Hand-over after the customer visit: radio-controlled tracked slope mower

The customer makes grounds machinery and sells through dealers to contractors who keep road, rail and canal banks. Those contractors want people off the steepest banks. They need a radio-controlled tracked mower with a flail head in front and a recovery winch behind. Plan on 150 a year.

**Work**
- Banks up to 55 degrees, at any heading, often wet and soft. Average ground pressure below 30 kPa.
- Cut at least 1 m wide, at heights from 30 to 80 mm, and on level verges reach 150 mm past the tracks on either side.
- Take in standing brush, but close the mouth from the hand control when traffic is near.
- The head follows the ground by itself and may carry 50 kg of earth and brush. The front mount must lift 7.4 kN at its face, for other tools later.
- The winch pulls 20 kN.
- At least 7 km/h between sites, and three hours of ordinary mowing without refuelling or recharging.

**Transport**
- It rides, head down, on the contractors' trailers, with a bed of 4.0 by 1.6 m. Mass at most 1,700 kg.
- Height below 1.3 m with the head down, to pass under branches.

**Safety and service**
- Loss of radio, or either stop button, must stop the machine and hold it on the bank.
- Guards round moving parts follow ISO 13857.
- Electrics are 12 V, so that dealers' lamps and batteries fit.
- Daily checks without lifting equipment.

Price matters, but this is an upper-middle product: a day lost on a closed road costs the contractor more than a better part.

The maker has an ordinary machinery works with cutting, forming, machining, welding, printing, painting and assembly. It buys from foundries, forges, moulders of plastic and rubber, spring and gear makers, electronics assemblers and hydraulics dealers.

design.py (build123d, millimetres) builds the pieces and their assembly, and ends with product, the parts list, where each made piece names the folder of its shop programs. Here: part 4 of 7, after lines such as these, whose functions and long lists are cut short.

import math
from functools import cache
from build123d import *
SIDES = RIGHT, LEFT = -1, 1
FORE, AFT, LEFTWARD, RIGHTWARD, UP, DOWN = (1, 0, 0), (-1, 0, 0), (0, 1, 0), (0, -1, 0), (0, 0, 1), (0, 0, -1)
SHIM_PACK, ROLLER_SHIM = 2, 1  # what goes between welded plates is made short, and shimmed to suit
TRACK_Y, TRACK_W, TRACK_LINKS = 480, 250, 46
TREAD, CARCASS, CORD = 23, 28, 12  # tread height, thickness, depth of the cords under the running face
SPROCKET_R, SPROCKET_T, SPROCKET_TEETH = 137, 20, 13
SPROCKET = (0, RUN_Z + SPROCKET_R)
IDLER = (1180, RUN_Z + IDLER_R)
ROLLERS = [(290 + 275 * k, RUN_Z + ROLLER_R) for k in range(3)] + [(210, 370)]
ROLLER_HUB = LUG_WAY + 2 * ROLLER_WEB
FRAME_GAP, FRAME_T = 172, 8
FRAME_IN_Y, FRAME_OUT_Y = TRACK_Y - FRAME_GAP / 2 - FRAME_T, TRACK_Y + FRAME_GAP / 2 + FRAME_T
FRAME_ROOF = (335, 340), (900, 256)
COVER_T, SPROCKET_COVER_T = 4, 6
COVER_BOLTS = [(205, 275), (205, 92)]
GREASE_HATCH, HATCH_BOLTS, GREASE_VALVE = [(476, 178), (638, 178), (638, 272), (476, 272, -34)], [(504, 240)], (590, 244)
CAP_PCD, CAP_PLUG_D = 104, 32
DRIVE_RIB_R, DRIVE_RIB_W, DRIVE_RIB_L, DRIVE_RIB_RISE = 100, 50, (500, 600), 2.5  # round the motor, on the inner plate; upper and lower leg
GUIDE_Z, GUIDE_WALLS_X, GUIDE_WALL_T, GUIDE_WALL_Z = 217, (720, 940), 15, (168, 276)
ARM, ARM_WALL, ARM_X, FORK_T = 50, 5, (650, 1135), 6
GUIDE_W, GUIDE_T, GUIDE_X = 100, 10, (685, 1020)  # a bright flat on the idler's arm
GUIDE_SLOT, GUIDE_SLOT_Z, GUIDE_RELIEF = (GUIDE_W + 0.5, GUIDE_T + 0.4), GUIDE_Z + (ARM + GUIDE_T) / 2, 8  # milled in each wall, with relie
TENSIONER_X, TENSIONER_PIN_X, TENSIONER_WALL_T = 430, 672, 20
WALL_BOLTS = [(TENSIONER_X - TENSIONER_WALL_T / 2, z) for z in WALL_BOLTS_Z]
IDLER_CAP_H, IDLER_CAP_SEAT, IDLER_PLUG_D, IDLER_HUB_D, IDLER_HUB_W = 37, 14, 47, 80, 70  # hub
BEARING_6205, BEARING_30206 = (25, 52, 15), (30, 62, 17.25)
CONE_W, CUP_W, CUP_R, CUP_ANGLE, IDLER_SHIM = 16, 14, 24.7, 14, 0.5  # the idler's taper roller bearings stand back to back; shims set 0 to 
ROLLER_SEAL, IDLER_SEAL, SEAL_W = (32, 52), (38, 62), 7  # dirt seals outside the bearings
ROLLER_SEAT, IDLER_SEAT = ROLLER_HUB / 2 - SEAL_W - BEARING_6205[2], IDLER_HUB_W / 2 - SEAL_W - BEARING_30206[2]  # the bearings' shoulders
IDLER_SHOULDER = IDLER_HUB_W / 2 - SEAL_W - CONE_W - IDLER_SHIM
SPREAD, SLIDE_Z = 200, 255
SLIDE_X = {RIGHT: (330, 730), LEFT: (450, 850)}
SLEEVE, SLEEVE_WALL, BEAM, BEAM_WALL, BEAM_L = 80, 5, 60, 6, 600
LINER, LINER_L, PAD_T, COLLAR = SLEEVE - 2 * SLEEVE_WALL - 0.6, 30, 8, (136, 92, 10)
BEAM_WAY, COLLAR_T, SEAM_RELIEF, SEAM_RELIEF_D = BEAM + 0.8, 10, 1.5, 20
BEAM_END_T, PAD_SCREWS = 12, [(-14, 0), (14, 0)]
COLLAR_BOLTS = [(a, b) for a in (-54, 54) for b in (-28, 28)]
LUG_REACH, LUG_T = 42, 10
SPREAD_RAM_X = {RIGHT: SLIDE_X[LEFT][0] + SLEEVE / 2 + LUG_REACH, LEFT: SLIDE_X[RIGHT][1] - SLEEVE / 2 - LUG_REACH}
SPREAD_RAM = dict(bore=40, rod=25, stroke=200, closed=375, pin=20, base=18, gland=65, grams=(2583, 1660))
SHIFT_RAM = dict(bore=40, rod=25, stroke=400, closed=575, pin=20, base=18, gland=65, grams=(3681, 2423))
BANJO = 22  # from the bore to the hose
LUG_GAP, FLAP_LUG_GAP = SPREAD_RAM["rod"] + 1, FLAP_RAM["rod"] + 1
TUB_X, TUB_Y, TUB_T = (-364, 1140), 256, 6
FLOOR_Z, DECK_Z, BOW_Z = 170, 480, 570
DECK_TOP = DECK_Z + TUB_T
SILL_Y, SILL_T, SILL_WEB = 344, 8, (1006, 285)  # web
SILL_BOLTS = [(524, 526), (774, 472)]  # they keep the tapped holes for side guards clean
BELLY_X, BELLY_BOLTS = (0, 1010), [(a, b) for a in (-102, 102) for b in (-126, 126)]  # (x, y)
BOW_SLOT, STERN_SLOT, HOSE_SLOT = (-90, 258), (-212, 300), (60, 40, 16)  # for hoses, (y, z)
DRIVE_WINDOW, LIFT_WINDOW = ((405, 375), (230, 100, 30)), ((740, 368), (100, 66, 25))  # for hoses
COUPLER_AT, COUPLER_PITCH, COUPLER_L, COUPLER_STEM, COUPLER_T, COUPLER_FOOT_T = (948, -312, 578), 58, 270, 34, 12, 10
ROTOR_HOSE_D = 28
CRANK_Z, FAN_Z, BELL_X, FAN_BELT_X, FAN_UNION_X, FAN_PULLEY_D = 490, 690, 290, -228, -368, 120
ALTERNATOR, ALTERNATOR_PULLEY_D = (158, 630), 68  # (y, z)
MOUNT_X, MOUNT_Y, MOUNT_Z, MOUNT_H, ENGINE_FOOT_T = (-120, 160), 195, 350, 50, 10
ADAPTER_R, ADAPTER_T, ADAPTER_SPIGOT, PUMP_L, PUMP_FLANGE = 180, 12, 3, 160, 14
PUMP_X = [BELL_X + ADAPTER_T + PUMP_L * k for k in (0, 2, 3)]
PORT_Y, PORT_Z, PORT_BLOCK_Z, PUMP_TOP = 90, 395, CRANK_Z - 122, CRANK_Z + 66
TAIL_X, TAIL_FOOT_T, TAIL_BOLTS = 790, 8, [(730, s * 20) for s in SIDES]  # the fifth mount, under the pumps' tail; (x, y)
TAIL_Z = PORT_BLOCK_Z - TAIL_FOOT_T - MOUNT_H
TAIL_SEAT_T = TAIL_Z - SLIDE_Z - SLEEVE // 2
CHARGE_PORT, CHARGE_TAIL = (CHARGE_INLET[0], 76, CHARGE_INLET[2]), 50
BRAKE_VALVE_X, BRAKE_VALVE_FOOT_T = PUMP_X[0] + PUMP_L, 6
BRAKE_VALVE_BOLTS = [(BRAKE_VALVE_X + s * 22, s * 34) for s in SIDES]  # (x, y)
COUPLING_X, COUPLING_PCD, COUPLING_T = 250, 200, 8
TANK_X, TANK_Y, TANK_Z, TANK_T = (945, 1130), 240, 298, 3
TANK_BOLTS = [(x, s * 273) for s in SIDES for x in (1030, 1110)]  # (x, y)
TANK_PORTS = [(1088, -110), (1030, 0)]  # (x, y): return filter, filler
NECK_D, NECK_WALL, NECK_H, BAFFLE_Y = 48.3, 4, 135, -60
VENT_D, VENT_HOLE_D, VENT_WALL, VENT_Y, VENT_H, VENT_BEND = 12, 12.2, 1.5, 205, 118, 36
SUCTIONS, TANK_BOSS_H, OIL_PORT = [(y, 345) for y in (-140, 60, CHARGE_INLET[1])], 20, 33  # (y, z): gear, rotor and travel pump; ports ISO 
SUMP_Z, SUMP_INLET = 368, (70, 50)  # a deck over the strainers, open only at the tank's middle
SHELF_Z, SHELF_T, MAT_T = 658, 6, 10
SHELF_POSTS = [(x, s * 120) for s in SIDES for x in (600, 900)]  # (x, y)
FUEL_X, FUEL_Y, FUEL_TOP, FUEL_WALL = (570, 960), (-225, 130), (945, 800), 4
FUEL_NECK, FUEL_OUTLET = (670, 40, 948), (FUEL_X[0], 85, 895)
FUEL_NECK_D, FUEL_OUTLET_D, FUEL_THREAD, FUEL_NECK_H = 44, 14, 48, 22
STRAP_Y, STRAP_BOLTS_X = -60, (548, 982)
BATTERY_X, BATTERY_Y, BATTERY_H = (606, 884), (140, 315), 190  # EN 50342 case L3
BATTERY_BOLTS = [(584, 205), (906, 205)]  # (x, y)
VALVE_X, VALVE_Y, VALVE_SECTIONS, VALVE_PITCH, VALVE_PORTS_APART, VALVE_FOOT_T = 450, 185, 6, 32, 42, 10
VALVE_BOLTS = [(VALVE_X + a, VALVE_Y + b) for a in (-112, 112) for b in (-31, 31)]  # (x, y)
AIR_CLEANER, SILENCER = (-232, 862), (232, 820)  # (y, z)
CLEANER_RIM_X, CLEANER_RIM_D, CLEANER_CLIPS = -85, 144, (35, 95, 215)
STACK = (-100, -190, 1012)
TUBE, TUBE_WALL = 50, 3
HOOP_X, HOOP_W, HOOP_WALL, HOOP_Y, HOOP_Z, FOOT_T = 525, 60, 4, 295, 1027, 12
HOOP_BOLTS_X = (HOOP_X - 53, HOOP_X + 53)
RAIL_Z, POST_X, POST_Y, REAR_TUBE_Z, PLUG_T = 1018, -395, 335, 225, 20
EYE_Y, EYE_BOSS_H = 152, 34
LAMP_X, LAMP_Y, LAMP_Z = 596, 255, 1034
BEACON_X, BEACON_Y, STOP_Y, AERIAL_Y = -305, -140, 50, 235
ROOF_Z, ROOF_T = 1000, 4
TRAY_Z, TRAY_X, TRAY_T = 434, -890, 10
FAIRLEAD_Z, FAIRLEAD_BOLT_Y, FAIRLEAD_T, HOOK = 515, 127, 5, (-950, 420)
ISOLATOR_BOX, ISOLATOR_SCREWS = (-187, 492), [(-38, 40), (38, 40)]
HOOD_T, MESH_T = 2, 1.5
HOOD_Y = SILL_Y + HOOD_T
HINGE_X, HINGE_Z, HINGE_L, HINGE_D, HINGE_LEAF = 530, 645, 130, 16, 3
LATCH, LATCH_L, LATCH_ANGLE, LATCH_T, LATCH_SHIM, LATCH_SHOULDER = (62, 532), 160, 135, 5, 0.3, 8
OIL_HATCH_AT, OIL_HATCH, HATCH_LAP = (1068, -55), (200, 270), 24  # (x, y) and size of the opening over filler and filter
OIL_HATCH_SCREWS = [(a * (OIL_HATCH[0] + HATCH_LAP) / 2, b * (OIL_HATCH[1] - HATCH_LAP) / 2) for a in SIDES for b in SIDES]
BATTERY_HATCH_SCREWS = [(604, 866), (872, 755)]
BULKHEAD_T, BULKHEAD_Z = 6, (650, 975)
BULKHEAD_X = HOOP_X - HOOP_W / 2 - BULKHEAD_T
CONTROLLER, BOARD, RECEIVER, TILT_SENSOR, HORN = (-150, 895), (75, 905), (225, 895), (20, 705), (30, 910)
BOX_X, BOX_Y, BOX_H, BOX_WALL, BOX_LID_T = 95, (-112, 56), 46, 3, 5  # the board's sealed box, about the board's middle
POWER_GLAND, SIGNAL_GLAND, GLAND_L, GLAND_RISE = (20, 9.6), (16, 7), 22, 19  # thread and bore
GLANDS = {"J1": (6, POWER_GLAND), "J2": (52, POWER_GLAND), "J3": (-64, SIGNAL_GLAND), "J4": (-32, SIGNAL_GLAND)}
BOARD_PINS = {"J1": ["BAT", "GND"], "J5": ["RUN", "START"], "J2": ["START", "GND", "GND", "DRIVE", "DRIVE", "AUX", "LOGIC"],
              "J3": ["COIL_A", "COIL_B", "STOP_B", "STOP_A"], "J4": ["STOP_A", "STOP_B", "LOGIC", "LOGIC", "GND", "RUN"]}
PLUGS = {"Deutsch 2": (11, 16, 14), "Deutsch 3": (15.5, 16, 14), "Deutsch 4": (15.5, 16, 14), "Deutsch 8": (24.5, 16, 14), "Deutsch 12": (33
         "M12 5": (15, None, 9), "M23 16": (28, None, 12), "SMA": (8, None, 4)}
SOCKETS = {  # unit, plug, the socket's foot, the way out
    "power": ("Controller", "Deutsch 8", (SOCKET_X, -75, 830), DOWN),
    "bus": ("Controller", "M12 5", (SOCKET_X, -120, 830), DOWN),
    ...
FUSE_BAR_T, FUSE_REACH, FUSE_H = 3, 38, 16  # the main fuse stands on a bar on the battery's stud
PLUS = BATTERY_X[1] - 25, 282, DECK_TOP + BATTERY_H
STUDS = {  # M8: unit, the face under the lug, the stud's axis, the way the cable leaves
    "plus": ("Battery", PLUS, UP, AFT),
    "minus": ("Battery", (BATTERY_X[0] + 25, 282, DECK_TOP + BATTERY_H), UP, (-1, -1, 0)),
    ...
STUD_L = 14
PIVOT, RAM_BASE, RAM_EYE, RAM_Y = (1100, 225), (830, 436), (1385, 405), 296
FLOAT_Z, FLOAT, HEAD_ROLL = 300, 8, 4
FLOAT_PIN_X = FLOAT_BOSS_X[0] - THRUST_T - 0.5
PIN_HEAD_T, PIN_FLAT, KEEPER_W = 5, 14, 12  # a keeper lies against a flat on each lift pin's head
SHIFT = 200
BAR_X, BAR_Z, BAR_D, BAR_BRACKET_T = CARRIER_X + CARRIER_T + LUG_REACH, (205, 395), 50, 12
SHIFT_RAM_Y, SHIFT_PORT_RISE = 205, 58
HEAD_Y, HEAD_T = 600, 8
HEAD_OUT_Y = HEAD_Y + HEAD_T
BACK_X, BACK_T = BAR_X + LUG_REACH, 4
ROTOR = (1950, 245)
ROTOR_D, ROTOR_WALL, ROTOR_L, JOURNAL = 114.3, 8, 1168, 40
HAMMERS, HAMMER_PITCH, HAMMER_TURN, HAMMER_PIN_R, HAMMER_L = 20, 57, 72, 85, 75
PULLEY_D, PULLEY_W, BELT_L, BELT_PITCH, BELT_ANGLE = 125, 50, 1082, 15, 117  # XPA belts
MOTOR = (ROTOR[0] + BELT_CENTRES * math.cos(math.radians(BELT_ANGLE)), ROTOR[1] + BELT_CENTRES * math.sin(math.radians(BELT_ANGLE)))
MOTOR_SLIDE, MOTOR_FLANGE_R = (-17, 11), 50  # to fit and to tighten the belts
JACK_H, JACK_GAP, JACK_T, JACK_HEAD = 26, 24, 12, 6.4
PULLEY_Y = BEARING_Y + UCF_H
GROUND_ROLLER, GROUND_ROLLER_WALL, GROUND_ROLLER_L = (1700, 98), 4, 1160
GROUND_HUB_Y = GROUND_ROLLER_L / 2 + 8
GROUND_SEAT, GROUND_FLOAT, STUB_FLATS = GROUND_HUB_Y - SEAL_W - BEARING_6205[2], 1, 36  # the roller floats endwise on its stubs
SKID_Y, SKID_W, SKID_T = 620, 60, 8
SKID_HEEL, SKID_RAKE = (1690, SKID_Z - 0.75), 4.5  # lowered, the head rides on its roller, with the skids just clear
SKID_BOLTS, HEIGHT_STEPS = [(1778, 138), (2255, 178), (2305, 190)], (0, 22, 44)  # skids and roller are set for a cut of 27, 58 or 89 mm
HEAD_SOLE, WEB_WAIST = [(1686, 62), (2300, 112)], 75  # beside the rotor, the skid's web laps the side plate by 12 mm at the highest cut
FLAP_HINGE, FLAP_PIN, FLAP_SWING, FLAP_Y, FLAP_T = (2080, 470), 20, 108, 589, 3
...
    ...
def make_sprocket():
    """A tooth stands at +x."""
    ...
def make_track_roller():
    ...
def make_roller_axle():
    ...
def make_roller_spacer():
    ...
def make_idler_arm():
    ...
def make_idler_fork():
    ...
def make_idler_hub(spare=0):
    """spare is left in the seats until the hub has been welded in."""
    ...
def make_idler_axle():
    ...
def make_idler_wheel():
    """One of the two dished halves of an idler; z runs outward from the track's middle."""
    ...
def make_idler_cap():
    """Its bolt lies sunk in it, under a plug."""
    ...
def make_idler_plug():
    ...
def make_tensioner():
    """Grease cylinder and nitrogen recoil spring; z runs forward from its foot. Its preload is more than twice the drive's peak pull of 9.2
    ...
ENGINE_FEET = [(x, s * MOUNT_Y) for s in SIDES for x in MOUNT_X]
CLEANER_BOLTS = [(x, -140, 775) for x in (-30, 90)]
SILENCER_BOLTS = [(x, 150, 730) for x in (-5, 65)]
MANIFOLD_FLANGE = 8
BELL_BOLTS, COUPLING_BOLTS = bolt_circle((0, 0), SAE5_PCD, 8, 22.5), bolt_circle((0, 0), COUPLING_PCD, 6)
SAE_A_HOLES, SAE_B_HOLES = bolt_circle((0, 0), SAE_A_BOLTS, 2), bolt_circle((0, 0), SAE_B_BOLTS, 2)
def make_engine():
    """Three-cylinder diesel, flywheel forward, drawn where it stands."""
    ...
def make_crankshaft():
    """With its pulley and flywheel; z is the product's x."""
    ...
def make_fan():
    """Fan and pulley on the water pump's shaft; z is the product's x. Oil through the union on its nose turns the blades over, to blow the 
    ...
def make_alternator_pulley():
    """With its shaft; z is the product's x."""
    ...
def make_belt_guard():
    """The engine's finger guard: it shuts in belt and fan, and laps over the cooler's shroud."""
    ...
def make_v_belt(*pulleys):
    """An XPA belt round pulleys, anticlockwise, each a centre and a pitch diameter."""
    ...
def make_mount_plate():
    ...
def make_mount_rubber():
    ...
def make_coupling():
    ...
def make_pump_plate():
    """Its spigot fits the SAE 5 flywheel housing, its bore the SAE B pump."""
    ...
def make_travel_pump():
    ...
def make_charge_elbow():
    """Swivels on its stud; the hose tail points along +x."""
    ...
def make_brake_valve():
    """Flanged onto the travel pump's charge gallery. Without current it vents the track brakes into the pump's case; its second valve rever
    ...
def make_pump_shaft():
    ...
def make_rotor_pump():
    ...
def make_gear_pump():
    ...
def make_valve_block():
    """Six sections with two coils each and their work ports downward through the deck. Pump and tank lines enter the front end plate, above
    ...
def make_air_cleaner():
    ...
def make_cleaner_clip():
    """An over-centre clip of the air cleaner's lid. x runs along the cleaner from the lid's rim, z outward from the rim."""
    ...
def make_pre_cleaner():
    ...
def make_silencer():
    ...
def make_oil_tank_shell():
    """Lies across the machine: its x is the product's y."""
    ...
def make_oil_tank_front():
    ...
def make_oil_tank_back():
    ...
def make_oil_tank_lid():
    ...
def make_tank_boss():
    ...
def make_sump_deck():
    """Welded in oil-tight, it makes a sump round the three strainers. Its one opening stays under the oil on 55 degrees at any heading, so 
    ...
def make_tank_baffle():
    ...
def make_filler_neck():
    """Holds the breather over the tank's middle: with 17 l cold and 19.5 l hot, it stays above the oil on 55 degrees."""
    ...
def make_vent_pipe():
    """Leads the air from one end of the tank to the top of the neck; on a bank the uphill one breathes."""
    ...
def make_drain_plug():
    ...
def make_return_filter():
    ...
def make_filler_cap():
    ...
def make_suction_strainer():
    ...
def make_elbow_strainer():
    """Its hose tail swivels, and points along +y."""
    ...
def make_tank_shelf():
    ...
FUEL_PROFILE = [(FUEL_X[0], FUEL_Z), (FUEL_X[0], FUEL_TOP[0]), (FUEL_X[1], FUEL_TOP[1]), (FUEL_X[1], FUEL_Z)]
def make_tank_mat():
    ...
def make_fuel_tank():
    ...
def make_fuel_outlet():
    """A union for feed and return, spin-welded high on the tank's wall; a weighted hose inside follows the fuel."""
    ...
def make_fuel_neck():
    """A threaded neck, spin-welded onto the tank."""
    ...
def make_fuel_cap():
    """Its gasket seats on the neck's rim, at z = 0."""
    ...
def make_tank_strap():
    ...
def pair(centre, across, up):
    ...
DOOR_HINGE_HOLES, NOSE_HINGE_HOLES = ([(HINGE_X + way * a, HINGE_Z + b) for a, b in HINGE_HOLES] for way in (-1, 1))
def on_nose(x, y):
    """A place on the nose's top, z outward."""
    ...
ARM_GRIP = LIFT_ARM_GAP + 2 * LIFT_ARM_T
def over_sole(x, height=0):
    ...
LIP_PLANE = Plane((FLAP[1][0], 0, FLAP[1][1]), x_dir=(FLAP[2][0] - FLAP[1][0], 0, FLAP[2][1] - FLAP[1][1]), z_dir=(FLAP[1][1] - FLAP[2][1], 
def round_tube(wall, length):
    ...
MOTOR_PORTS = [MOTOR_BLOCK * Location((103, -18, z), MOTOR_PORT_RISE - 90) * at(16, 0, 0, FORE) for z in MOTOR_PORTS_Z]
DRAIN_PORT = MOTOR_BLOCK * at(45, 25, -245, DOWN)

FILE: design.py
def make_motor_shaft():
    seat = PULLEY_Y - HEAD_Y
    with BuildPart() as shaft:
        add(turned([(0, -59.9), (18, -59.9), (18, seat), (15, seat), (15, seat + PULLEY_W - 1, -1), *tapped_end(12, seat + PULLEY_W - 1, -26)]))
        block(12, 18, -4, 4, seat + 6, seat + 42)  # its key
    return shaft.part


def make_ground_roller_tube():
    return round_tube(GROUND_ROLLER_WALL, GROUND_ROLLER_L)


def make_ground_roller_hub():
    plug, r = ROTOR_D / 2 - GROUND_ROLLER_WALL - 0.2, (BEARING_6205[1] - PRESS) / 2
    face, seat = GROUND_HUB_Y - GROUND_ROLLER_L / 2, GROUND_SEAT - GROUND_ROLLER_L / 2
    return turned([(22, seat - 6), (plug, seat - 6, -1.5), (plug, 0), (57, 0), (57, face, -3), (r, face, -0.8), (r, seat), (22, seat)])


STUB_END, STUB_FLATS_L = HEAD_OUT_Y - GROUND_HUB_Y, HEAD_T + 3


def ground_stub_blank():
    """z runs outward from the hub's face, to the skid's web."""
    r, land, shoulder = BEARING_6205[0] / 2, ROLLER_SEAL[0] / 2, GROUND_FLOAT - SEAL_W
    return turned([(8, -24), (r, -24, -0.8), (r, shoulder), (land, shoulder, -0.8), (land, 2), (24, 4), (24, STUB_END, -0.5), (8, STUB_END)])


def make_ground_roller_stub():
    with BuildPart() as stub:
        add(ground_stub_blank())
        for s in SIDES:
            block(s * STUB_FLATS / 2, s * STUB_FLATS, -STUB_FLATS, STUB_FLATS, STUB_END - STUB_FLATS_L, STUB_END, mode=Mode.SUBTRACT)
    return stub.part


def make_skid():
    return folded(strip([(2392, 218), (2422, 196), (2422, 132), over_sole(2300), SKID_HEEL, (1592, 122)], -SKID_W / 2, SKID_W / 2), SKID_T, 20)


def make_skid_web():
    with BuildPart() as web:
        with BuildSketch(side_view(HEAD_T)):
            outline([(*over_sole(1704, SKID_T), 0), (*over_sole(2290, SKID_T), 0), (2406, 140), (2408, 190), (2380, 210), (2225, 210), over_sole(2170, WEB_WAIST), over_sole(1840, WEB_WAIST),
                     (1798, 174), (1668, 174), (1640, 100)], 10)
            holes(SKID_BOLTS, 13.5)
            holes([GROUND_ROLLER], 17.5)
        extrude(amount=HEAD_T)
    return web.part


def sleeved(tube, bolt):
    with BuildPart() as member:
        add(tube)
        bore((0, -PUSH_W / 2, bolt), (0, 1, 0), PUSH_SLEEVE_D, PUSH_W)
    return member.part


def push_leg(foot, top, bolt):
    return sleeved(box_tube(PUSH_LEG_W, PUSH_W, PUSH_WALL, round(math.dist(foot, top))), bolt)


def make_push_sleeve():
    """Welded through a tube, so that its bolt doesn't crush it."""
    return ring(PUSH_SLEEVE_D - WELD_FIT, PUSH_HOLE, PUSH_W)


def make_rear_push_leg():
    return push_leg(*PUSH_LEGS[0])


def make_front_push_leg():
    return push_leg(*PUSH_LEGS[1])


def make_push_knee():
    with BuildPart() as knee:
        with BuildSketch(side_view(KNEE_T)):
            outline([(1856, 835), (1918, 835), (1929, 872, 5), (1944, 835), (2005, 835), (2015, 895, 40), (2095, 965), (2085, 1003), (1990, 985), (1852, 985)], 8)
            holes([polar(PUSH_ARM_AT, PUSH_BOLT, PUSH_RISE)], PUSH_HOLE)
        extrude(amount=KNEE_T)
    return knee.part


def make_push_arm():
    return sleeved(box_tube(PUSH_H, PUSH_W, TUBE_WALL, PUSH_ARM_L, 0, -PUSH_RISE), PUSH_BOLT)


def make_push_bar():
    """Lies flat, with its wide side along the push."""
    return box_tube(PUSH_BAR_W, PUSH_H, PUSH_WALL, 2 * PUSH_OUT_Y)


def make_push_horn():
    return box_tube(PUSH_W, PUSH_W, TUBE_WALL, HORN_L, 0, -30)


def make_push_gusset():
    """Lies in the corner between arm and bar, which is its origin."""
    with BuildPart() as gusset:
        with BuildSketch(Plane.XY.offset(-2.5)):
            outline([(0, 0), (0, 230), (-18, 230), (-70, 90, 80), (-190, 16), (-190, 0)], 3)
            outline([(-22, 22), (-22, 120), (-110, 22)], 9, Mode.SUBTRACT)
        extrude(amount=5)
    return gusset.part


# ---------------------------------------------------------------- Where the pieces stand

COPIES = {}


def copies(name, piece, places=(Pos(),)):
    """The piece at each of its places. Of a piece that both sides have, the right side's copies come first."""
    COPIES[name] = [place * piece for place in places]
    return COPIES[name]


def flanks(points, y, x_way=FORE, sides=SIDES):
    """Places on both flanks, z outward."""
    return [at(x, s * y, z, (0, s, 0), x_way) for s in sides for x, z in points]


def plates(*ys):
    return [Pos(0, s * y, 0) for s in SIDES for y in ys]


def level(points, z, way=UP):
    return [at(x, y, z, way) for x, y in points]


def run(a, b, y):
    """The place of a tube that runs from a to b."""
    return at(a[0], y, a[1], slant(heading(a, b)), slant(heading(a, b) - 90))


def on(places, z=0, points=((0, 0),), flipped=False):
    """Places on the face at z of others."""
    return [place * Location((x, y, z), (180 * flipped, 0, 0)) for place in places for x, y in points]

def both_ends(places, z):
    return [end for place in places for end in on([place], z) + on([place], -z, flipped=True)]


def clipped(pins, d, grip):
    return on(pins, -grip - CIRCLIP[d][0] - 0.65)


def on_tracks(*places):
    return [Pos(0, s * TRACK_Y, 0) * place for s in SIDES for place in places]


HEAD = Location((0, 0, FLOAT_Z), (HEAD_ROLL, 0, 0)) * Pos(0, 0, -FLOAT_Z)


def on_head(places=(Pos(),)):
    return [HEAD * place for place in places]


def lugs(eyes):
    return [eye * Pos(-LUG_REACH, 0, s * (LUG_GAP + LUG_T) / 2) for eye in eyes for s in SIDES]


def on_bulkhead(points, off=0):
    return [at(BULKHEAD_X - off, y, z, AFT, RIGHTWARD) for y, z in points]


def vent(side, skin_y, corner=(0, 0)):
    """The place of a vent panel behind the skin."""
    return at(corner[0], side * (skin_y - HOOD_T - MESH_T / 2) + MESH_T / 2, corner[1], RIGHTWARD)


LUG_GRIP, FLAP_LUG_GRIP = LUG_GAP + 2 * LUG_T, FLAP_LUG_GAP + 2 * HEAD_T
CROSS_TUBES = [(POST_X, REAR_TUBE_Z), (POST_X, RAIL_Z)]
COUPLERS = on([COUPLER_BRACKET], points=pair((0, 0), COUPLER_PITCH, 0))
BELLY_COVERS = level([(x, 0) for x in BELLY_X], FLOOR_Z, DOWN)
SLIDES = [at(x, 0, SLIDE_Z, (0, s, 0)) for s in SIDES for x in SLIDE_X[s]]
BEAM_TAILS = on(SLIDES, FRAME_IN_Y - BEAM_L, flipped=True)
SPREAD_BASES = [at(SPREAD_RAM_X[s], spread_pin_y(s)[1], SLIDE_Z, UP, (-s, 0, 0)) for s in SIDES]
SPREAD_EYES = [at(SPREAD_RAM_X[s], spread_pin_y(s)[0], SLIDE_Z, UP, (0, -s, 0)) for s in SIDES]
SPREAD_RAMS = [base * Rot(0, 0, -90) * Rot(90, 0, 0) for base in SPREAD_BASES]
SHIFT_EYES = on_head([at(BAR_X, SHIFT_RAM_Y, FLOAT_Z), at(BAR_X, SHIFT_RAM_Y - SHIFT_RAM["closed"] - SHIFT, FLOAT_Z, UP, AFT)])
SHIFT_RAM_AT = SHIFT_EYES[0] * Rot(0, 0, -90) * Rot(90, 0, 0)
SHIFT_PORT = Vector(UP).rotate(Axis.X, -SHIFT_PORT_RISE)
RAM_EYES = SPREAD_BASES + SPREAD_EYES + SHIFT_EYES
DRIVES, SPROCKETS = flanks([SPROCKET], FRAME_IN_Y + FRAME_T), flanks([SPROCKET], TRACK_Y, DOWN)
ROLLER_AXES, IDLER_AXES = flanks(ROLLERS, TRACK_Y), flanks([IDLER], TRACK_Y)
CRANK = [at(0, 0, CRANK_Z, FORE, LEFTWARD)]
LID_TOP = BOW_Z + COVER_T
TANK_BOSSES = [at(*TANK_PORTS[0], LID_TOP), at(*TANK_PORTS[1], LID_TOP + NECK_H), at(sum(TANK_X) / 2, 0, TANK_Z, DOWN)] + [at(TANK_X[0], y, z, AFT) for y, z in SUCTIONS]
MOUNTS = level(ENGINE_FEET, MOUNT_Z) + [at(TAIL_X, 0, TAIL_Z)]
OIL_HATCH_SEAT = [on_nose(*OIL_HATCH_AT)]
HATCH_SCREWS = on(OIL_HATCH_SEAT, points=OIL_HATCH_SCREWS) + flanks(BATTERY_HATCH_SCREWS, HOOD_Y, sides=[LEFT])
NOSE_SKINS = [(RIGHT, HOOD_Y), (LEFT, HOOD_Y + HOOD_T)]  # on the left, the battery's hatch lies on the nose
BOX = on_bulkhead([BOARD])
GLAND_SEATS = {reference: BOX[0] * at(x, BOX_Y[0], GLAND_RISE, (0, -1, 0)) for reference, (x, _) in GLANDS.items()}
CLEATED = [(BATTERY_X, BATTERY_Y, DECK_TOP), (FUEL_X, FUEL_Y, SHELF_Z + SHELF_T)]
FUEL_FALL = heading(*FUEL_PROFILE[1:3])
STRAP_PADS = [at(sum(BATTERY_X) / 2, BATTERY_BOLTS[0][1], DECK_TOP + BATTERY_H), at(sum(FUEL_X) / 2, STRAP_Y, sum(FUEL_TOP) / 2, slant(FUEL_FALL + 90), slant(FUEL_FALL))]
TERMINALS = {name: at(*seat, way) * Pos(0, 0, FUSE_BAR_T * (seat == PLUS)) for name, (_, seat, way, _) in STUDS.items()}
ISOLATOR = flanks([ISOLATOR_BOX], TUB_Y, sides=[RIGHT])
HOOP_BOLTS = level([(x, s * HOOP_Y) for s in SIDES for x in HOOP_BOLTS_X], DECK_TOP)
LAMPS, EYES = level([(LAMP_X, s * LAMP_Y) for s in SIDES], LAMP_Z), level([(HOOP_X, s * EYE_Y) for s in SIDES], HOOP_Z + TUBE / 2)
BEACON, AERIAL, STOP_BUTTON = level([(BEACON_X, y) for y in (BEACON_Y, AERIAL_Y, STOP_Y)], ROOF_Z + ROOF_T)
HORN_AT = [at(BULKHEAD_X + BULKHEAD_T, *HORN, FORE, LEFTWARD)]
FAIRLEAD_BOLTS = [at(TRAY_X, s * FAIRLEAD_BOLT_Y, FAIRLEAD_Z, AFT) for s in SIDES]
FAIRLEAD_HEADS = on(FAIRLEAD_BOLTS, -TRAY_T, flipped=True)  # inside the tray, clear of the winch
ROPE_EYE = HOOK[0], 0, FAIRLEAD_Z - 34
HINGES = [at(HINGE_X, s * (HOOD_Y + HINGE_D / 2), HINGE_Z, (0, 0, -s)) for s in SIDES]
HINGE_SCREWS, LATCHES = flanks(DOOR_HINGE_HOLES + NOSE_HINGE_HOLES, HOOD_Y), flanks([LATCH], SILL_Y, slant(LATCH_ANGLE))
LIFT_RAMS = [Location((RAM_BASE[0], s * RAM_Y, RAM_BASE[1]), (0, -heading(RAM_BASE, RAM_EYE), 0)) for s in SIDES]
LIFT_PINS, LIFT_ROD_PINS = flanks([PIVOT, RAM_BASE], SILL_Y, AFT), flanks([RAM_EYE], RAM_Y + ARM_GRIP / 2)
FLOAT_PIN_END = on_head([at(FLOAT_PIN_X, 0, FLOAT_Z, AFT)])
BARS = on_head([at(BAR_X, 0, z, LEFTWARD) for z in BAR_Z])
ROTOR_AXIS, MOTOR_AXIS = (on_head(flanks([centre], 0, slant(BELT_ANGLE), [RIGHT])) for centre in (ROTOR, MOTOR))
# Neighbours stand opposite each other, in two helices. Five such pairs make a turn, so each half of the rotor is in balance by itself; the second is set on by 198 degrees.
HAMMER_SEATS = [ROTOR_AXIS[0] * Location((0, 0, HAMMER_PITCH * (k - (HAMMERS - 1) / 2)), HAMMER_TURN * (k // 2) + 180 * (k % 2) + 198 * (2 * k >= HAMMERS)) for k in range(HAMMERS)]
HAMMER_PINS = on(HAMMER_SEATS, points=[(HAMMER_PIN_R, 0)])
HAMMER_BOLTS = HAMMER_PINS[:HAMMERS // 2] + on(HAMMER_PINS[HAMMERS // 2:], flipped=True)  # each is drawn out toward the rotor's middle
JACK = [MOTOR_AXIS[0] * at(-MOTOR_FLANGE_R, 0, HEAD_Y - JACK_H / 2, AFT)]
*MOTOR_UNIONS, DRAIN_UNION = (MOTOR_AXIS[0] * Pos(0, 0, HEAD_Y) * port for port in (*MOTOR_PORTS, DRAIN_PORT))
GROUND_ROLLER_AXIS = on_head(flanks([GROUND_ROLLER], 0, sides=[RIGHT]))
SKIRTS = on_head([at(BACK_X, s * SKIRT_Y, SKIRT_Z, AFT) for s in SIDES])
FLAP_PINS = on_head(flanks([FLAP_HINGE], HEAD_OUT_Y))
CURTAIN_ROD = on_head(flanks([CURTAIN_PIVOT], 0, sides=[LEFT]))
CURTAIN_HANG = 5.7  # degrees by which a plate leans, with its weight under the rod
CURTAIN = on_head([Location(beside(CURTAIN_PIVOT, s * (HEAD_T / 2 + (k + 0.5) * CURTAIN_PITCH)), (0, CURTAIN_HANG, 0)) for s in SIDES for k in range(CURTAIN_PLATES // 2)])
FLAP_LUGS = on_head([Pos(0, FLAP_RAM_Y + s * (FLAP_LUG_GAP + HEAD_T) / 2, 0) for s in SIDES])
FLAP_RAM_PINS = on_head(flanks([FLAP_BASE, FLAP_EYE], FLAP_RAM_Y + FLAP_LUG_GRIP / 2, sides=[LEFT]))
FLAP_RAM_AT, LIP = on_head([Pos(FLAP_BASE[0], FLAP_RAM_Y, FLAP_BASE[1])]), on_head([Location(LIP_PLANE)])
PUSH_PIVOT, PUSH_CORNER, PUSH_TIP = (polar(PUSH_ARM_AT, d, PUSH_RISE) for d in (PUSH_BOLT, PUSH_ARM_L - KNEE_T / 2 * math.tan(math.radians(PUSH_RISE)), PUSH_ARM_L))
PUSH_BAR, PUSH_HORN = (polar(PUSH_TIP, d, 0) for d in (PUSH_BAR_W / 2, PUSH_BAR_W))


# ---------------------------------------------------------------- Short forms for the product's description

RED, ANTHRACITE, ORANGE, BLACK, ZINC = "#e0302a paint", "#343a42 paint", "#f26a1b paint", "#17181a paint", "zinc steel"
S235, S355, DC01, C45 = "mild steel S235", "structural steel S355", "steel DC01", "steel C45"
CRMO = "alloy steel 42CrMo4"  # its bar is bought quenched and tempered
HANDS = [("right", RIGHT, (0, 2)), ("left", LEFT, (1, 2))]  # with each side's share of the copies
OWN, OUTWARD, INWARD = "along its own axis", "from outboard", "from inboard"
CURTAIN_JOINTS = [f"curtain {k + 1}" for k in range(CURTAIN_PLATES)]


def each(*names, share=(0, 1)):
    """The copies of these pieces, or the k-th of n equal shares of each."""
    k, n = share
    return [f"{name}-{i + 1}" for name in names for i in range(k * len(COPIES[name]) // n, (k + 1) * len(COPIES[name]) // n)]


def shape_of(copy):
    name, number = copy.rsplit("-", 1)
    return COPIES[name][int(number) - 1]


def listed(vector, digits=2):
    return [round(value, digits) + 0 for value in Vector(vector)]


def head_point(x, y, z):
    return listed((HEAD * Pos(x, y, z)).position, 3)


def head_way(way):
    return listed(Vector(way).rotate(Axis.X, HEAD_ROLL), 6)


def made(material, finish, *names, **more):
    return {name: {"folder": name.lower().replace(" ", "_"), "material": material, "finish": finish, **more} for name in names}


def bought(what, *names, **more):
    return {name: {"bought": what, **more} for name in names}


def unit(what, finish, grams, material="steel", threads=None):
    """A bought unit; grams and threads are given for each of its pieces."""
    return {name: {"bought": what, "finish": finish, "material": material, "grams": mass, **({"threads": threads[name]} if name in (threads or {}) else {})} for name, mass in grams.items()}


def thread(d, starts, way, length, male=False, pitch=None):
    return [{"male": male, "d": d, "pitch": pitch or PITCH[d], "from": listed(start, 3), "to": listed(Vector(start) + Vector(way) * length, 3)} for start in starts]


def studs(name):
    return [thread(8, [seat], way, STUD_L, True)[0] for owner, seat, way, _ in STUDS.values() if owner == name]


def flange_bolts(d, length, *names):
    return bought(f"hex flange bolt M{d} x {length}, class 8.8, zinc plated, DIN 6921, with thread lock patch", *names, material="steel", finish=ZINC, threads=thread(d, [(0, 0, 0)], DOWN, length, True))


def flange_nuts(d, *names):
    return bought(f"serrated flange nut M{d}, class 8, zinc plated, DIN 6923", *names, material="steel", finish=ZINC, threads=thread(d, [(0, 0, 0)], UP, d))


@cache
def extent(copy):
    return shape_of(copy).bounding_box(optimal=False)


def joined(how, name, *others):
    """Joins each copy of a piece to those copies of the others that it meets."""
    near = lambda a, b: all(p < q + 1 for p, q in zip((*a.min, *b.min), (*b.max, *a.max)))
    return [[b, a, how] for a in each(name) for b in each(*others) if near(extent(a), extent(b)) and shape_of(a).distance_to(shape_of(b)) < 0.4]


def put(names, way=OWN, travel=45):
    """The steps that fit these copies, one for each direction from which they come."""
    steps = {}
    for copy in each(names) if isinstance(names, str) else names:
        side = math.copysign(1, extent(copy).center().Y)
        toward = {OWN: shape_of(copy).location.z_axis.direction, OUTWARD: (0, side, 0), INWARD: (0, -side, 0)}[way] if isinstance(way, str) else way
        steps.setdefault(tuple(listed(toward, 6)), []).append(copy)
    return [{"put": together, "from": list(toward), "travel": travel} for toward, together in steps.items()]


def led(names, *path):
    """A step for copies that are led in round corners."""
    return {"put": names, "path": [listed(move) for move in path]}


def group(name, first, *steps, way=None, travel=0, **more):
    """A sub-assembly that is built aside on its first copies, and then fitted."""
    built = {"group": name, "steps": [{"put": first}, *(step for several in steps for step in several)]}
    return [built, {"put": ["@" + name], **({"from": listed(way, 6), "travel": travel} if way else more)}]


def joint(name, kind, on, where, axis, span=None, moves=None, **more):
    return {"name": name, "type": kind, "on": on, "moves": moves or name, "at": listed(where, 3), "axis": listed(axis, 6), **({"range": list(span)} if span else {}), **more}


def hose(d, leaves, arrives, *course, finish="black rubber"):
    """A hose or rope through points. They lie on the chassis until a body's name comes between them."""
    body, stations = "chassis", []
    for item in course:
        if isinstance(item, str):
            body = item
        else:
            stations.append((body, Vector(item)))
    legs = [(b - a).normalized() for (_, a), (_, b) in zip(stations, stations[1:])]
    ways = [Vector(leaves), *(a + b for a, b in zip(legs, legs[1:])), Vector(arrives)]
    return {"d": d, "finish": finish, "through": [[body, listed(point, 1), listed(way.normalized(), 3)] for (body, point), way in zip(stations, ways)]}


def plug(name):
    owner, kind, foot, way = SOCKETS[name]
    return {"on": owner + "-1", "by": kind, "at": listed(Vector(foot) + Vector(way) * (PLUGS[kind][2] + 2)), "out": list(way), "row": list(FORE if way[1] else LEFTWARD), "keyed": "by its coding and length"}


def ring_lug(name):
    owner, _, axis, way = STUDS[name]
    return {"on": owner + "-1", "by": "ring M8", "at": listed(TERMINALS[name].position), "out": listed(Vector(way).normalized(), 3), "row": list(axis)}


def board_plug(reference):
    """Its wires are screwed in once they have passed the gland."""
    return {"board": "Relay board-1", "ref": reference, "fitted_in_place": True}


def gland(reference):
    copy = each("Power gland", "Signal gland")[list(GLANDS).index(reference)]
    return {"by": copy, "at": listed((GLAND_SEATS[reference] * Pos(0, 0, GLAND_L / 2)).position), "along": list(DOWN)}


def lead(copy, where, way, by="lead", **more):
    return {"on": copy, "by": by, "at": list(where), "out": list(way), **more}


def ferrules(copy, tips):
    """Where a pair of hoses is crimped into its fittings."""
    a, b = (tip.position for tip in tips)
    return lead(copy, listed((a + b) / 2), listed(tips[0].z_axis.direction, 3), "fitting", pins={"A": listed(a), "B": listed(b)}, row=listed((b - a).normalized(), 3))


def parted(body, tips, guard, way):
    """The last stretch of a pair of hoses, from a point in their guard to each one's ferrule."""
    return [hose(ROTOR_HOSE_D, tip.z_axis.direction, way, body, tip.position, Vector(guard) + (tip.position - other.position).normalized() * ROTOR_HOSE_D / 2) for tip, other in zip(tips, tips[::-1])]


def tie(copy, where, way):
    return {"tie": copy, "at": list(where), "along": list(way)}


def braided(*runs):
    return [{"via": run, "cover": "braid"} for run in runs]


def through_wires(reference, far_end, *wires):
    """One wire from each pin of a board's plug to the same pin at the far end."""
    return [[net, f"board.{k}", f"{far_end}.{k}", *wire] for k, (net, wire) in enumerate(zip(BOARD_PINS[reference], wires), 1)]


def travel(degrees):
    """Both sprockets turn, and the machine runs as far as its tracks' cords are wound on."""
    return {"right sprocket": degrees, "left sprocket": degrees, "roll": round(math.radians(degrees) * (SPROCKET_R + CORD))}


def flap(degrees):
    """The flap swings, and its curtain goes on hanging plumb."""
    return {"flap": degrees, **dict.fromkeys(CURTAIN_JOINTS, -degrees)}


def ram_port(place, ram, way, k):
    return (place * Pos(Vector(ram_sizes(ram)[2][k], 0, 0) + Vector(way) * (ram["bore"] / 2 + BANJO))).position


def track_steps(hand, s, half):
    own, out, into = lambda *names: each(*names, share=half), (0, s, 0), (0, -s, 0)
    rollers = []
    for k, (_, z) in enumerate(ROLLERS):
        its = lambda *names: each(*names, share=(half[0] * len(ROLLERS) + k, 2 * len(ROLLERS)))
        rollers += group(f"{hand} roller {k + 1}", its("Track roller"), put(its("Roller axle"), travel=140), put(its("Roller inner ring", "Roller outer ring"), travel=55), put(its("Roller seal")),
                         put(its("Roller spacer")), put(its("Roller shim")), way=UP if z > GUIDE_Z else DOWN, travel=170) + put(its("Roller bolt"))
    idler = group(f"{hand} idler", own("Idler arm"), put(own("Idler guide"), UP), put(own("Idler fork"), FORE, 60), put(own("Idler hub"), travel=75), put(own("Idler axle"), travel=95),
                  put(own("Idler shim")), put(own("Idler inner ring", "Idler outer ring")), put(own("Idler seal")), put(own("Idler wheel")), put(own("Idler cap")), put(own("Idler bolt")),
                  put(own("Idler plug")), way=FORE, travel=440)
    return group(f"{hand} track", own("Inner track plate"), put(own("Guide wall", "Tensioner wall"), out), put(own("Frame roof"), out),
                 put(own("Outer track plate"), out), put(own("Wall bolt")), put(own("Slide beam", "Drive rib") + each("Ram lug", share=(2 + half[0], 6)), into), put(own("Beam end")),
                 put(own("Final drive", "Final drive hub"), out, 290), put(own("Final drive bolt")), put(own("Sprocket"), travel=110), put(own("Sprocket screw")),
                 put(own("Tensioner"), DOWN, 190), put(own("Tensioner foot bolt")), idler, put(own("Tensioner nose bolt"), travel=55), rollers,
                 [{"put": own("Track"), "in_place": "wound"}], put(own("Sprocket cover", "Grease hatch"), out), put(own("Cover bolt", "Hatch bolt", "Oil cap")), put(own("Oil cap bolt", "Cap plug")),
                 way=out, travel=BEAM_L)


if __name__ == "__main__":
    assembly = Compound(children=[
        *copies("Tub", make_tub()),  # Tub
        *copies("Bow plate", make_bow_plate(), [Pos(TUB_X[1], 0, 0)]),  # Bow plate
        *copies("Stern plate", make_stern_plate(), [Pos(TUB_X[0] - TUB_T, 0, 0)]),  # Stern plate
        *copies("Drive hose trim", make_edge_trim(*DRIVE_WINDOW[1]), flanks(DRIVE_WINDOW[:1], TUB_Y - TUB_T / 2)),  # Drive hose trim
        *copies("Lift hose trim", make_edge_trim(*LIFT_WINDOW[1]), flanks(LIFT_WINDOW[:1], TUB_Y - TUB_T / 2)),  # Lift hose trim
        *copies("Slot trim", make_edge_trim(*HOSE_SLOT), [at(x + s * TUB_T / 2, *slot, FORE, LEFTWARD) for x, s, slot in zip(TUB_X, SIDES, (STERN_SLOT, BOW_SLOT))]),  # Slot trim
        *copies("Deck", make_deck(), [at(0, 0, DECK_Z + TUB_T / 2, (0, 0, s)) for s in SIDES]),  # Deck
        *copies("Sill", make_sill(), plates(SILL_Y - SILL_T / 2)),  # Sill
        *copies("Sill bolt", make_flange_bolt(6, 10), flanks(SILL_BOLTS, SILL_Y)),  # Sill bolt
        *copies("Sill web", make_sill_web(), [at(SILL_WEB[0], s * RAM_Y, SILL_WEB[1], FORE) for s in SIDES]),  # Sill web
        *copies("Pin keeper", make_pin_keeper(), on(LIFT_PINS, points=[(PIN_FLAT + 0.3 + KEEPER_W / 2, 0)])),  # Pin keeper
        *copies("Slide sleeve", make_slide_sleeve(), on(SLIDES, -TUB_Y)),  # Slide sleeve
        *copies("Ram lug", make_ram_lug(), lugs(RAM_EYES)),  # Ram lug
        *copies("Engine bracket", make_engine_bracket(), [at(x, y, 0, UP, (0, y, 0)) for x, y in ENGINE_FEET]),  # Engine bracket
        *copies("Tail seat", make_tail_seat(), on(MOUNTS[-1:], -TAIL_SEAT_T)),  # Tail seat
        *copies("Cross tube", make_cross_tube(), flanks(CROSS_TUBES, -CROSS_Y, sides=[LEFT])),  # Cross tube
        *copies("Tube plug", make_tube_plug(), [place for tube in CROSS_TUBES for place in flanks([tube], CROSS_Y)]),  # Tube plug
        *copies("Coupler foot", make_coupler_foot(), plates(TUB_Y + COUPLER_FOOT_T / 2)[:1]),  # Coupler foot
        *copies("Coupler bracket", make_coupler_bracket(), [COUPLER_BRACKET]),  # Coupler bracket
        *copies("Coupler", make_coupler(), COUPLERS),  # Coupler
        *copies("Coupler nut", make_hexagon(38, 30, 9), on(COUPLERS, -COUPLER_T, flipped=True)),  # Coupler nut
        *copies("Tank cleat", make_tank_cleat(), level([(x + 40, y) for x, y in TANK_BOLTS[::2]], BOW_Z, DOWN)),  # Tank cleat
        *copies("Shelf post", make_shelf_post(), level(SHELF_POSTS, DECK_TOP)),  # Shelf post
        *copies("Belly cover", make_belly_cover(), BELLY_COVERS),  # Belly cover
        *copies("Belly bolt", make_flange_bolt(6, 12), on(BELLY_COVERS, COVER_T, BELLY_BOLTS)),  # Belly bolt

        *copies("Track", make_track(), plates(TRACK_Y)),  # Track
        *copies("Inner track plate", make_inner_track_plate(), plates(FRAME_IN_Y + FRAME_T / 2)),  # Inner track plate
        *copies("Drive rib", make_drive_rib(), [Pos(beside(SPROCKET, s * (FRAME_IN_Y - DRIVE_RIB_W / 2))) for s in SIDES]),  # Drive rib
        *copies("Outer track plate", make_outer_track_plate(), plates(FRAME_OUT_Y - FRAME_T / 2)),  # Outer track plate
        *copies("Frame roof", make_frame_roof(), on_tracks(run(*FRAME_ROOF, 0) * at(0, 0, math.dist(*FRAME_ROOF) / 2, AFT))),  # Frame roof
        *copies("Guide wall", make_guide_wall(), on_tracks(*(Pos(x, 0, 0) for x in GUIDE_WALLS_X))),  # Guide wall
        *copies("Tensioner wall", make_tensioner_wall(), [at(WALL_BOLTS[0][0], s * TRACK_Y, 0, UP, (s, 0, 0)) for s in SIDES]),  # Tensioner wall
        *copies("Wall bolt", make_flange_bolt(8, 20), flanks(WALL_BOLTS, FRAME_OUT_Y)),  # Wall bolt
        *copies("Idler guide", make_idler_guide(), on_tracks(at(GUIDE_X[0], 0, GUIDE_SLOT_Z, FORE))),  # Idler guide
        *copies("Slide beam", make_slide_beam(), on(SLIDES, FRAME_IN_Y - BEAM_L)),  # Slide beam
        *copies("Beam end", make_beam_end(), BEAM_TAILS),  # Beam end
        *copies("Tail pad", make_tail_pad(), on(BEAM_TAILS, BEAM_END_T)),  # Tail pad
        *copies("Pad screw", make_flange_bolt(8, 20), on(BEAM_TAILS, BEAM_END_T + PAD_T, PAD_SCREWS)),  # Pad screw
        *copies("Slide collar", make_slide_collar(), on(SLIDES, TUB_Y)),  # Slide collar
        *copies("Collar bolt", make_flange_bolt(6, 16), on(SLIDES, TUB_Y + COLLAR_T, COLLAR_BOLTS)),  # Collar bolt
        *copies("Spread barrel", make_ram_barrel(SPREAD_RAM, LEFTWARD), SPREAD_RAMS),  # Spread barrel
        *copies("Spread rod", make_ram_rod(SPREAD_RAM), SPREAD_RAMS),  # Spread rod
        *copies("Ram pin", make_ram_pin(), on(RAM_EYES, LUG_GRIP / 2)),  # Ram pin
        *copies("Ram pin clip", make_circlip(20), clipped(RAM_EYES, 20, LUG_GRIP / 2)),  # Ram pin clip
        *copies("Final drive", make_final_drive(), DRIVES),  # Final drive
        *copies("Final drive bolt", make_flange_bolt(12, 25), on(DRIVES, -FRAME_T, DRIVE_BOLTS, True)),  # Final drive bolt
        *copies("Final drive hub", make_final_drive_hub(), on(SPROCKETS, -FRAME_GAP / 2)),  # Final drive hub
        *copies("Sprocket", make_sprocket(), SPROCKETS),  # Sprocket
        *copies("Sprocket screw", make_socket_screw(10, 35, 16, 10), on(SPROCKETS, SPROCKET_T / 2, HUB_SCREWS)),  # Sprocket screw
        *copies("Track roller", make_track_roller(), ROLLER_AXES),  # Track roller
        *copies("Roller axle", make_roller_axle(), ROLLER_AXES),  # Roller axle
        *copies("Roller inner ring", make_bearing_inner(BEARING_6205), both_ends(ROLLER_AXES, ROLLER_SEAT)),  # Roller inner ring
        *copies("Roller outer ring", make_bearing_outer(BEARING_6205), both_ends(ROLLER_AXES, ROLLER_SEAT)),  # Roller outer ring
        *copies("Roller spacer", make_roller_spacer(), both_ends(ROLLER_AXES, ROLLER_HUB / 2 - SEAL_W)),  # Roller spacer
        *copies("Roller seal", make_seal(*ROLLER_SEAL, SEAL_W), both_ends(ROLLER_AXES, ROLLER_HUB / 2 - SEAL_W)),  # Roller seal
        *copies("Roller shim", washer(32, 17, ROLLER_SHIM), both_ends(ROLLER_AXES, FRAME_GAP / 2 - ROLLER_SHIM)),  # Roller shim
        *copies("Roller bolt", make_flange_bolt(16, 40), both_ends(ROLLER_AXES, FRAME_GAP / 2 + FRAME_T)),  # Roller bolt
        *copies("Idler arm", make_idler_arm(), on_tracks(at(ARM_X[0], 0, GUIDE_Z, FORE))),  # Idler arm
        *copies("Idler fork", make_idler_fork(), on_tracks(*plates((ARM + FORK_T) / 2))),  # Idler fork
        *copies("Idler hub", make_idler_hub(), IDLER_AXES),  # Idler hub
        *copies("Idler axle", make_idler_axle(), IDLER_AXES),  # Idler axle
        *copies("Idler shim", washer(37, 30.2, IDLER_SHIM), both_ends(IDLER_AXES, IDLER_SHOULDER)),  # Idler shim
        *copies("Idler inner ring", make_taper_cone(), both_ends(IDLER_AXES, IDLER_SEAT)),  # Idler inner ring
        *copies("Idler outer ring", make_taper_cup(), both_ends(IDLER_AXES, IDLER_SEAT)),  # Idler outer ring
        *copies("Idler seal", make_seal(*IDLER_SEAL, SEAL_W), both_ends(IDLER_AXES, IDLER_HUB_W / 2 - SEAL_W)),  # Idler seal
        *copies("Idler wheel", make_idler_wheel(), both_ends(IDLER_AXES, 0)),  # Idler wheel
        *copies("Idler cap", make_idler_cap(), both_ends(IDLER_AXES, ROLLER_HUB / 2)),  # Idler cap
        *copies("Idler bolt", make_flange_bolt(16, 40), both_ends(IDLER_AXES, ROLLER_HUB / 2 + IDLER_CAP_SEAT)),  # Idler bolt
        *copies("Idler plug", make_idler_plug(), both_ends(IDLER_AXES, ROLLER_HUB / 2 + IDLER_CAP_H - SEAL_W)),  # Idler plug
        *copies("Tensioner", make_tensioner(), on_tracks(at(TENSIONER_X, 0, GUIDE_Z, FORE))),  # Tensioner
        *copies("Tensioner foot bolt", make_flange_bolt(16, 40), on_tracks(at(TENSIONER_X - TENSIONER_WALL_T, 0, GUIDE_Z, AFT))),  # Tensioner foot bolt
        *copies("Tensioner nose bolt", make_flange_bolt(12, 50), on_tracks(at(TENSIONER_PIN_X, 0, GUIDE_Z - ARM / 2, DOWN))),  # Tensioner nose bolt
        *copies("Sprocket cover", make_sprocket_cover(), plates(FRAME_OUT_Y + SPROCKET_COVER_T / 2)),  # Sprocket cover

        *copies("Cover bolt", make_flange_bolt(8, 16), flanks(COVER_BOLTS, FRAME_OUT_Y + SPROCKET_COVER_T)),  # Cover bolt
        *copies("Oil cap", make_oil_cap(), flanks([SPROCKET], FRAME_OUT_Y + SPROCKET_COVER_T)),  # Oil cap
        *copies("Cap plug", make_cap_plug(), flanks([SPROCKET], FRAME_OUT_Y + SPROCKET_COVER_T)),  # Cap plug
        *copies("Oil cap bolt", make_flange_bolt(6, 10), flanks(bolt_circle(SPROCKET, CAP_PCD, 6), FRAME_OUT_Y + SPROCKET_COVER_T + COVER_T)),  # Oil cap bolt
        *copies("Grease hatch", make_grease_hatch(), plates(FRAME_OUT_Y + HOOD_T / 2)),  # Grease hatch
        *copies("Hatch bolt", make_flange_bolt(8, 16), flanks(HATCH_BOLTS, FRAME_OUT_Y + HOOD_T)),  # Hatch bolt

        *copies("Engine", make_engine()),  # Engine
        *copies("Crankshaft", make_crankshaft(), CRANK),  # Crankshaft
        *copies("Fan", make_fan(), [at(0, 0, FAN_Z, FORE)]),  # Fan
        *copies("Alternator pulley", make_alternator_pulley(), [at(0, *ALTERNATOR, FORE)]),  # Alternator pulley
        *copies("Belt guard", make_belt_guard()),  # Belt guard
        *copies("Fan belt", make_v_belt(((0, CRANK_Z), FAN_PULLEY_D), (ALTERNATOR, ALTERNATOR_PULLEY_D), ((0, FAN_Z), FAN_PULLEY_D)), [at(FAN_BELT_X, 0, 0, FORE, LEFTWARD)]),  # Fan belt
        *copies("Mount plate", make_mount_plate(), both_ends(on(MOUNTS, MOUNT_H / 2), -MOUNT_H / 2)),  # Mount plate
        *copies("Mount rubber", make_mount_rubber(), MOUNTS),  # Mount rubber
        *copies("Mount nut", make_flange_nut(12), level(ENGINE_FEET, MOUNT_Z - TUB_T, DOWN)),  # Mount nut
        *copies("Engine nut", make_flange_nut(12), level(ENGINE_FEET, MOUNT_Z + MOUNT_H + ENGINE_FOOT_T)),  # Engine nut
        *copies("Tail foot", make_tail_foot(), [Pos(0, 0, TAIL_Z + MOUNT_H)]),  # Tail foot
        *copies("Tail bolt", make_flange_bolt(10, 25), level(TAIL_BOLTS, TAIL_Z + MOUNT_H, DOWN)),  # Tail bolt
        *copies("Tail nut", make_flange_nut(12), [at(TAIL_X, 0, PORT_BLOCK_Z)]),  # Tail nut
        *copies("Coupling", make_coupling(), on(CRANK, COUPLING_X)),  # Coupling
        *copies("Coupling bolt", make_flange_bolt(8, 20), on(CRANK, COUPLING_X + COUPLING_T, COUPLING_BOLTS)),  # Coupling bolt
        *copies("Pump plate", make_pump_plate(), [Pos(BELL_X, 0, CRANK_Z)]),  # Pump plate
        *copies("Pump plate bolt", make_flange_bolt(10, 30), on(CRANK, PUMP_X[0], BELL_BOLTS)),  # Pump plate bolt
        *copies("Travel pump", make_travel_pump()),  # Travel pump
        *copies("Charge elbow", make_charge_elbow(), [at(*CHARGE_PORT, LEFTWARD)]),  # Charge elbow
        *copies("Pump shaft", make_pump_shaft(), [Pos(PUMP_X[0], 0, CRANK_Z)]),  # Pump shaft
        *copies("Travel pump bolt", make_flange_bolt(12, 30), on(CRANK, PUMP_X[0] + PUMP_FLANGE, SAE_B_HOLES)),  # Travel pump bolt
        *copies("Rotor pump", make_rotor_pump()),  # Rotor pump
        *copies("Rotor pump bolt", make_flange_bolt(12, 30), on(CRANK, PUMP_X[1] + PUMP_FLANGE, SAE_B_HOLES)),  # Rotor pump bolt
        *copies("Gear pump", make_gear_pump(), [Pos(PUMP_X[2], 0, CRANK_Z)]),  # Gear pump
        *copies("Gear pump bolt", make_flange_bolt(10, 30), on(CRANK, PUMP_X[2] + PUMP_FLANGE, SAE_A_HOLES)),  # Gear pump bolt
        *copies("Brake valve", make_brake_valve()),  # Brake valve
        *copies("Brake valve bolt", make_flange_bolt(6, 16), level(BRAKE_VALVE_BOLTS, PUMP_TOP + BRAKE_VALVE_FOOT_T)),  # Brake valve bolt
        *copies("Valve block", make_valve_block()),  # Valve block
        *copies("Valve bolt", make_flange_bolt(6, 16), level([(x, -y) for x, y in VALVE_BOLTS], DECK_TOP + VALVE_FOOT_T)),  # Valve bolt
        *copies("Air cleaner", make_air_cleaner()),  # Air cleaner
        *copies("Cleaner clip", make_cleaner_clip(), [Location((CLEANER_RIM_X, *AIR_CLEANER), (angle, 0, 0)) * Pos(0, 0, CLEANER_RIM_D / 2) for angle in CLEANER_CLIPS]),  # Cleaner clip
        *copies("Air cleaner bolt", make_flange_bolt(8, 25), on([at(*point, RIGHTWARD) for point in CLEANER_BOLTS], MANIFOLD_FLANGE)),  # Air cleaner bolt
        *copies("Pre cleaner", make_pre_cleaner(), [Pos(STACK)]),  # Pre cleaner
        *copies("Silencer", make_silencer()),  # Silencer
        *copies("Silencer bolt", make_flange_bolt(8, 25), on([at(*point, LEFTWARD) for point in SILENCER_BOLTS], MANIFOLD_FLANGE)),  # Silencer bolt
        *copies("Oil tank shell", make_oil_tank_shell(), [at(sum(TANK_X) / 2, 0, 0, UP, LEFTWARD)]),  # Oil tank shell
        *copies("Oil tank front", make_oil_tank_front(), [Pos(TANK_X[1] - TANK_T, 0, 0)]),  # Oil tank front
        *copies("Oil tank back", make_oil_tank_back(), [Pos(TANK_X[0], 0, 0)]),  # Oil tank back
        *copies("Oil tank lid", make_oil_tank_lid(), [Pos(0, 0, BOW_Z)]),  # Oil tank lid
        *copies("Sump deck", make_sump_deck(), [Pos(sum(TANK_X) / 2, 0, SUMP_Z)]),  # Sump deck
        *copies("Tank baffle", make_tank_baffle(), [Pos(0, BAFFLE_Y, 0)]),  # Tank baffle
        *copies("Filler neck", make_filler_neck(), level(TANK_PORTS[1:], LID_TOP)),  # Filler neck
        *copies("Vent pipe", make_vent_pipe(), [at(TANK_PORTS[1][0], s * VENT_Y, LID_TOP, UP, (0, -s, 0)) for s in SIDES]),  # Vent pipe
        *copies("Tank boss", make_tank_boss(), TANK_BOSSES),  # Tank boss
        *copies("Return filter", make_return_filter(), on(TANK_BOSSES[:1], TANK_BOSS_H)),  # Return filter
        *copies("Filler cap", make_filler_cap(), on(TANK_BOSSES[1:2], TANK_BOSS_H)),  # Filler cap
        *copies("Drain plug", make_drain_plug(), on(TANK_BOSSES[2:3], TANK_BOSS_H)),  # Drain plug
        *copies("Elbow strainer", make_elbow_strainer(), on(TANK_BOSSES[3:4], TANK_BOSS_H)),  # Elbow strainer
        *copies("Suction strainer", make_suction_strainer(), on(TANK_BOSSES[4:], TANK_BOSS_H)),  # Suction strainer
        *copies("Tank bolt", make_flange_bolt(8, 16), level(TANK_BOLTS, BOW_Z + COVER_T)),  # Tank bolt
        *copies("Tank shelf", make_tank_shelf(), [Pos(0, 0, SHELF_Z)]),  # Tank shelf
        *copies("Shelf bolt", make_flange_bolt(8, 20), level(SHELF_POSTS, SHELF_Z + SHELF_T)),  # Shelf bolt
        *copies("Tank mat", make_tank_mat(), [Pos(0, 0, SHELF_Z + SHELF_T)]),  # Tank mat
        *copies("Fuel tank", make_fuel_tank()),  # Fuel tank
        *copies("Fuel neck", make_fuel_neck(), [Pos(FUEL_NECK)]),  # Fuel neck
        *copies("Fuel cap", make_fuel_cap(), on([Pos(FUEL_NECK)], FUEL_NECK_H)),  # Fuel cap
        *copies("Fuel outlet", make_fuel_outlet(), [at(*FUEL_OUTLET, AFT)]),  # Fuel outlet
        *copies("Tank strap", make_tank_strap(), [Pos(0, STRAP_Y, 0)]),  # Tank strap
        *copies("Tank strap bolt", make_flange_bolt(6, 10), level([(x, STRAP_Y) for x in STRAP_BOLTS_X], SHELF_Z + SHELF_T + HOOD_T)),  # Tank strap bolt
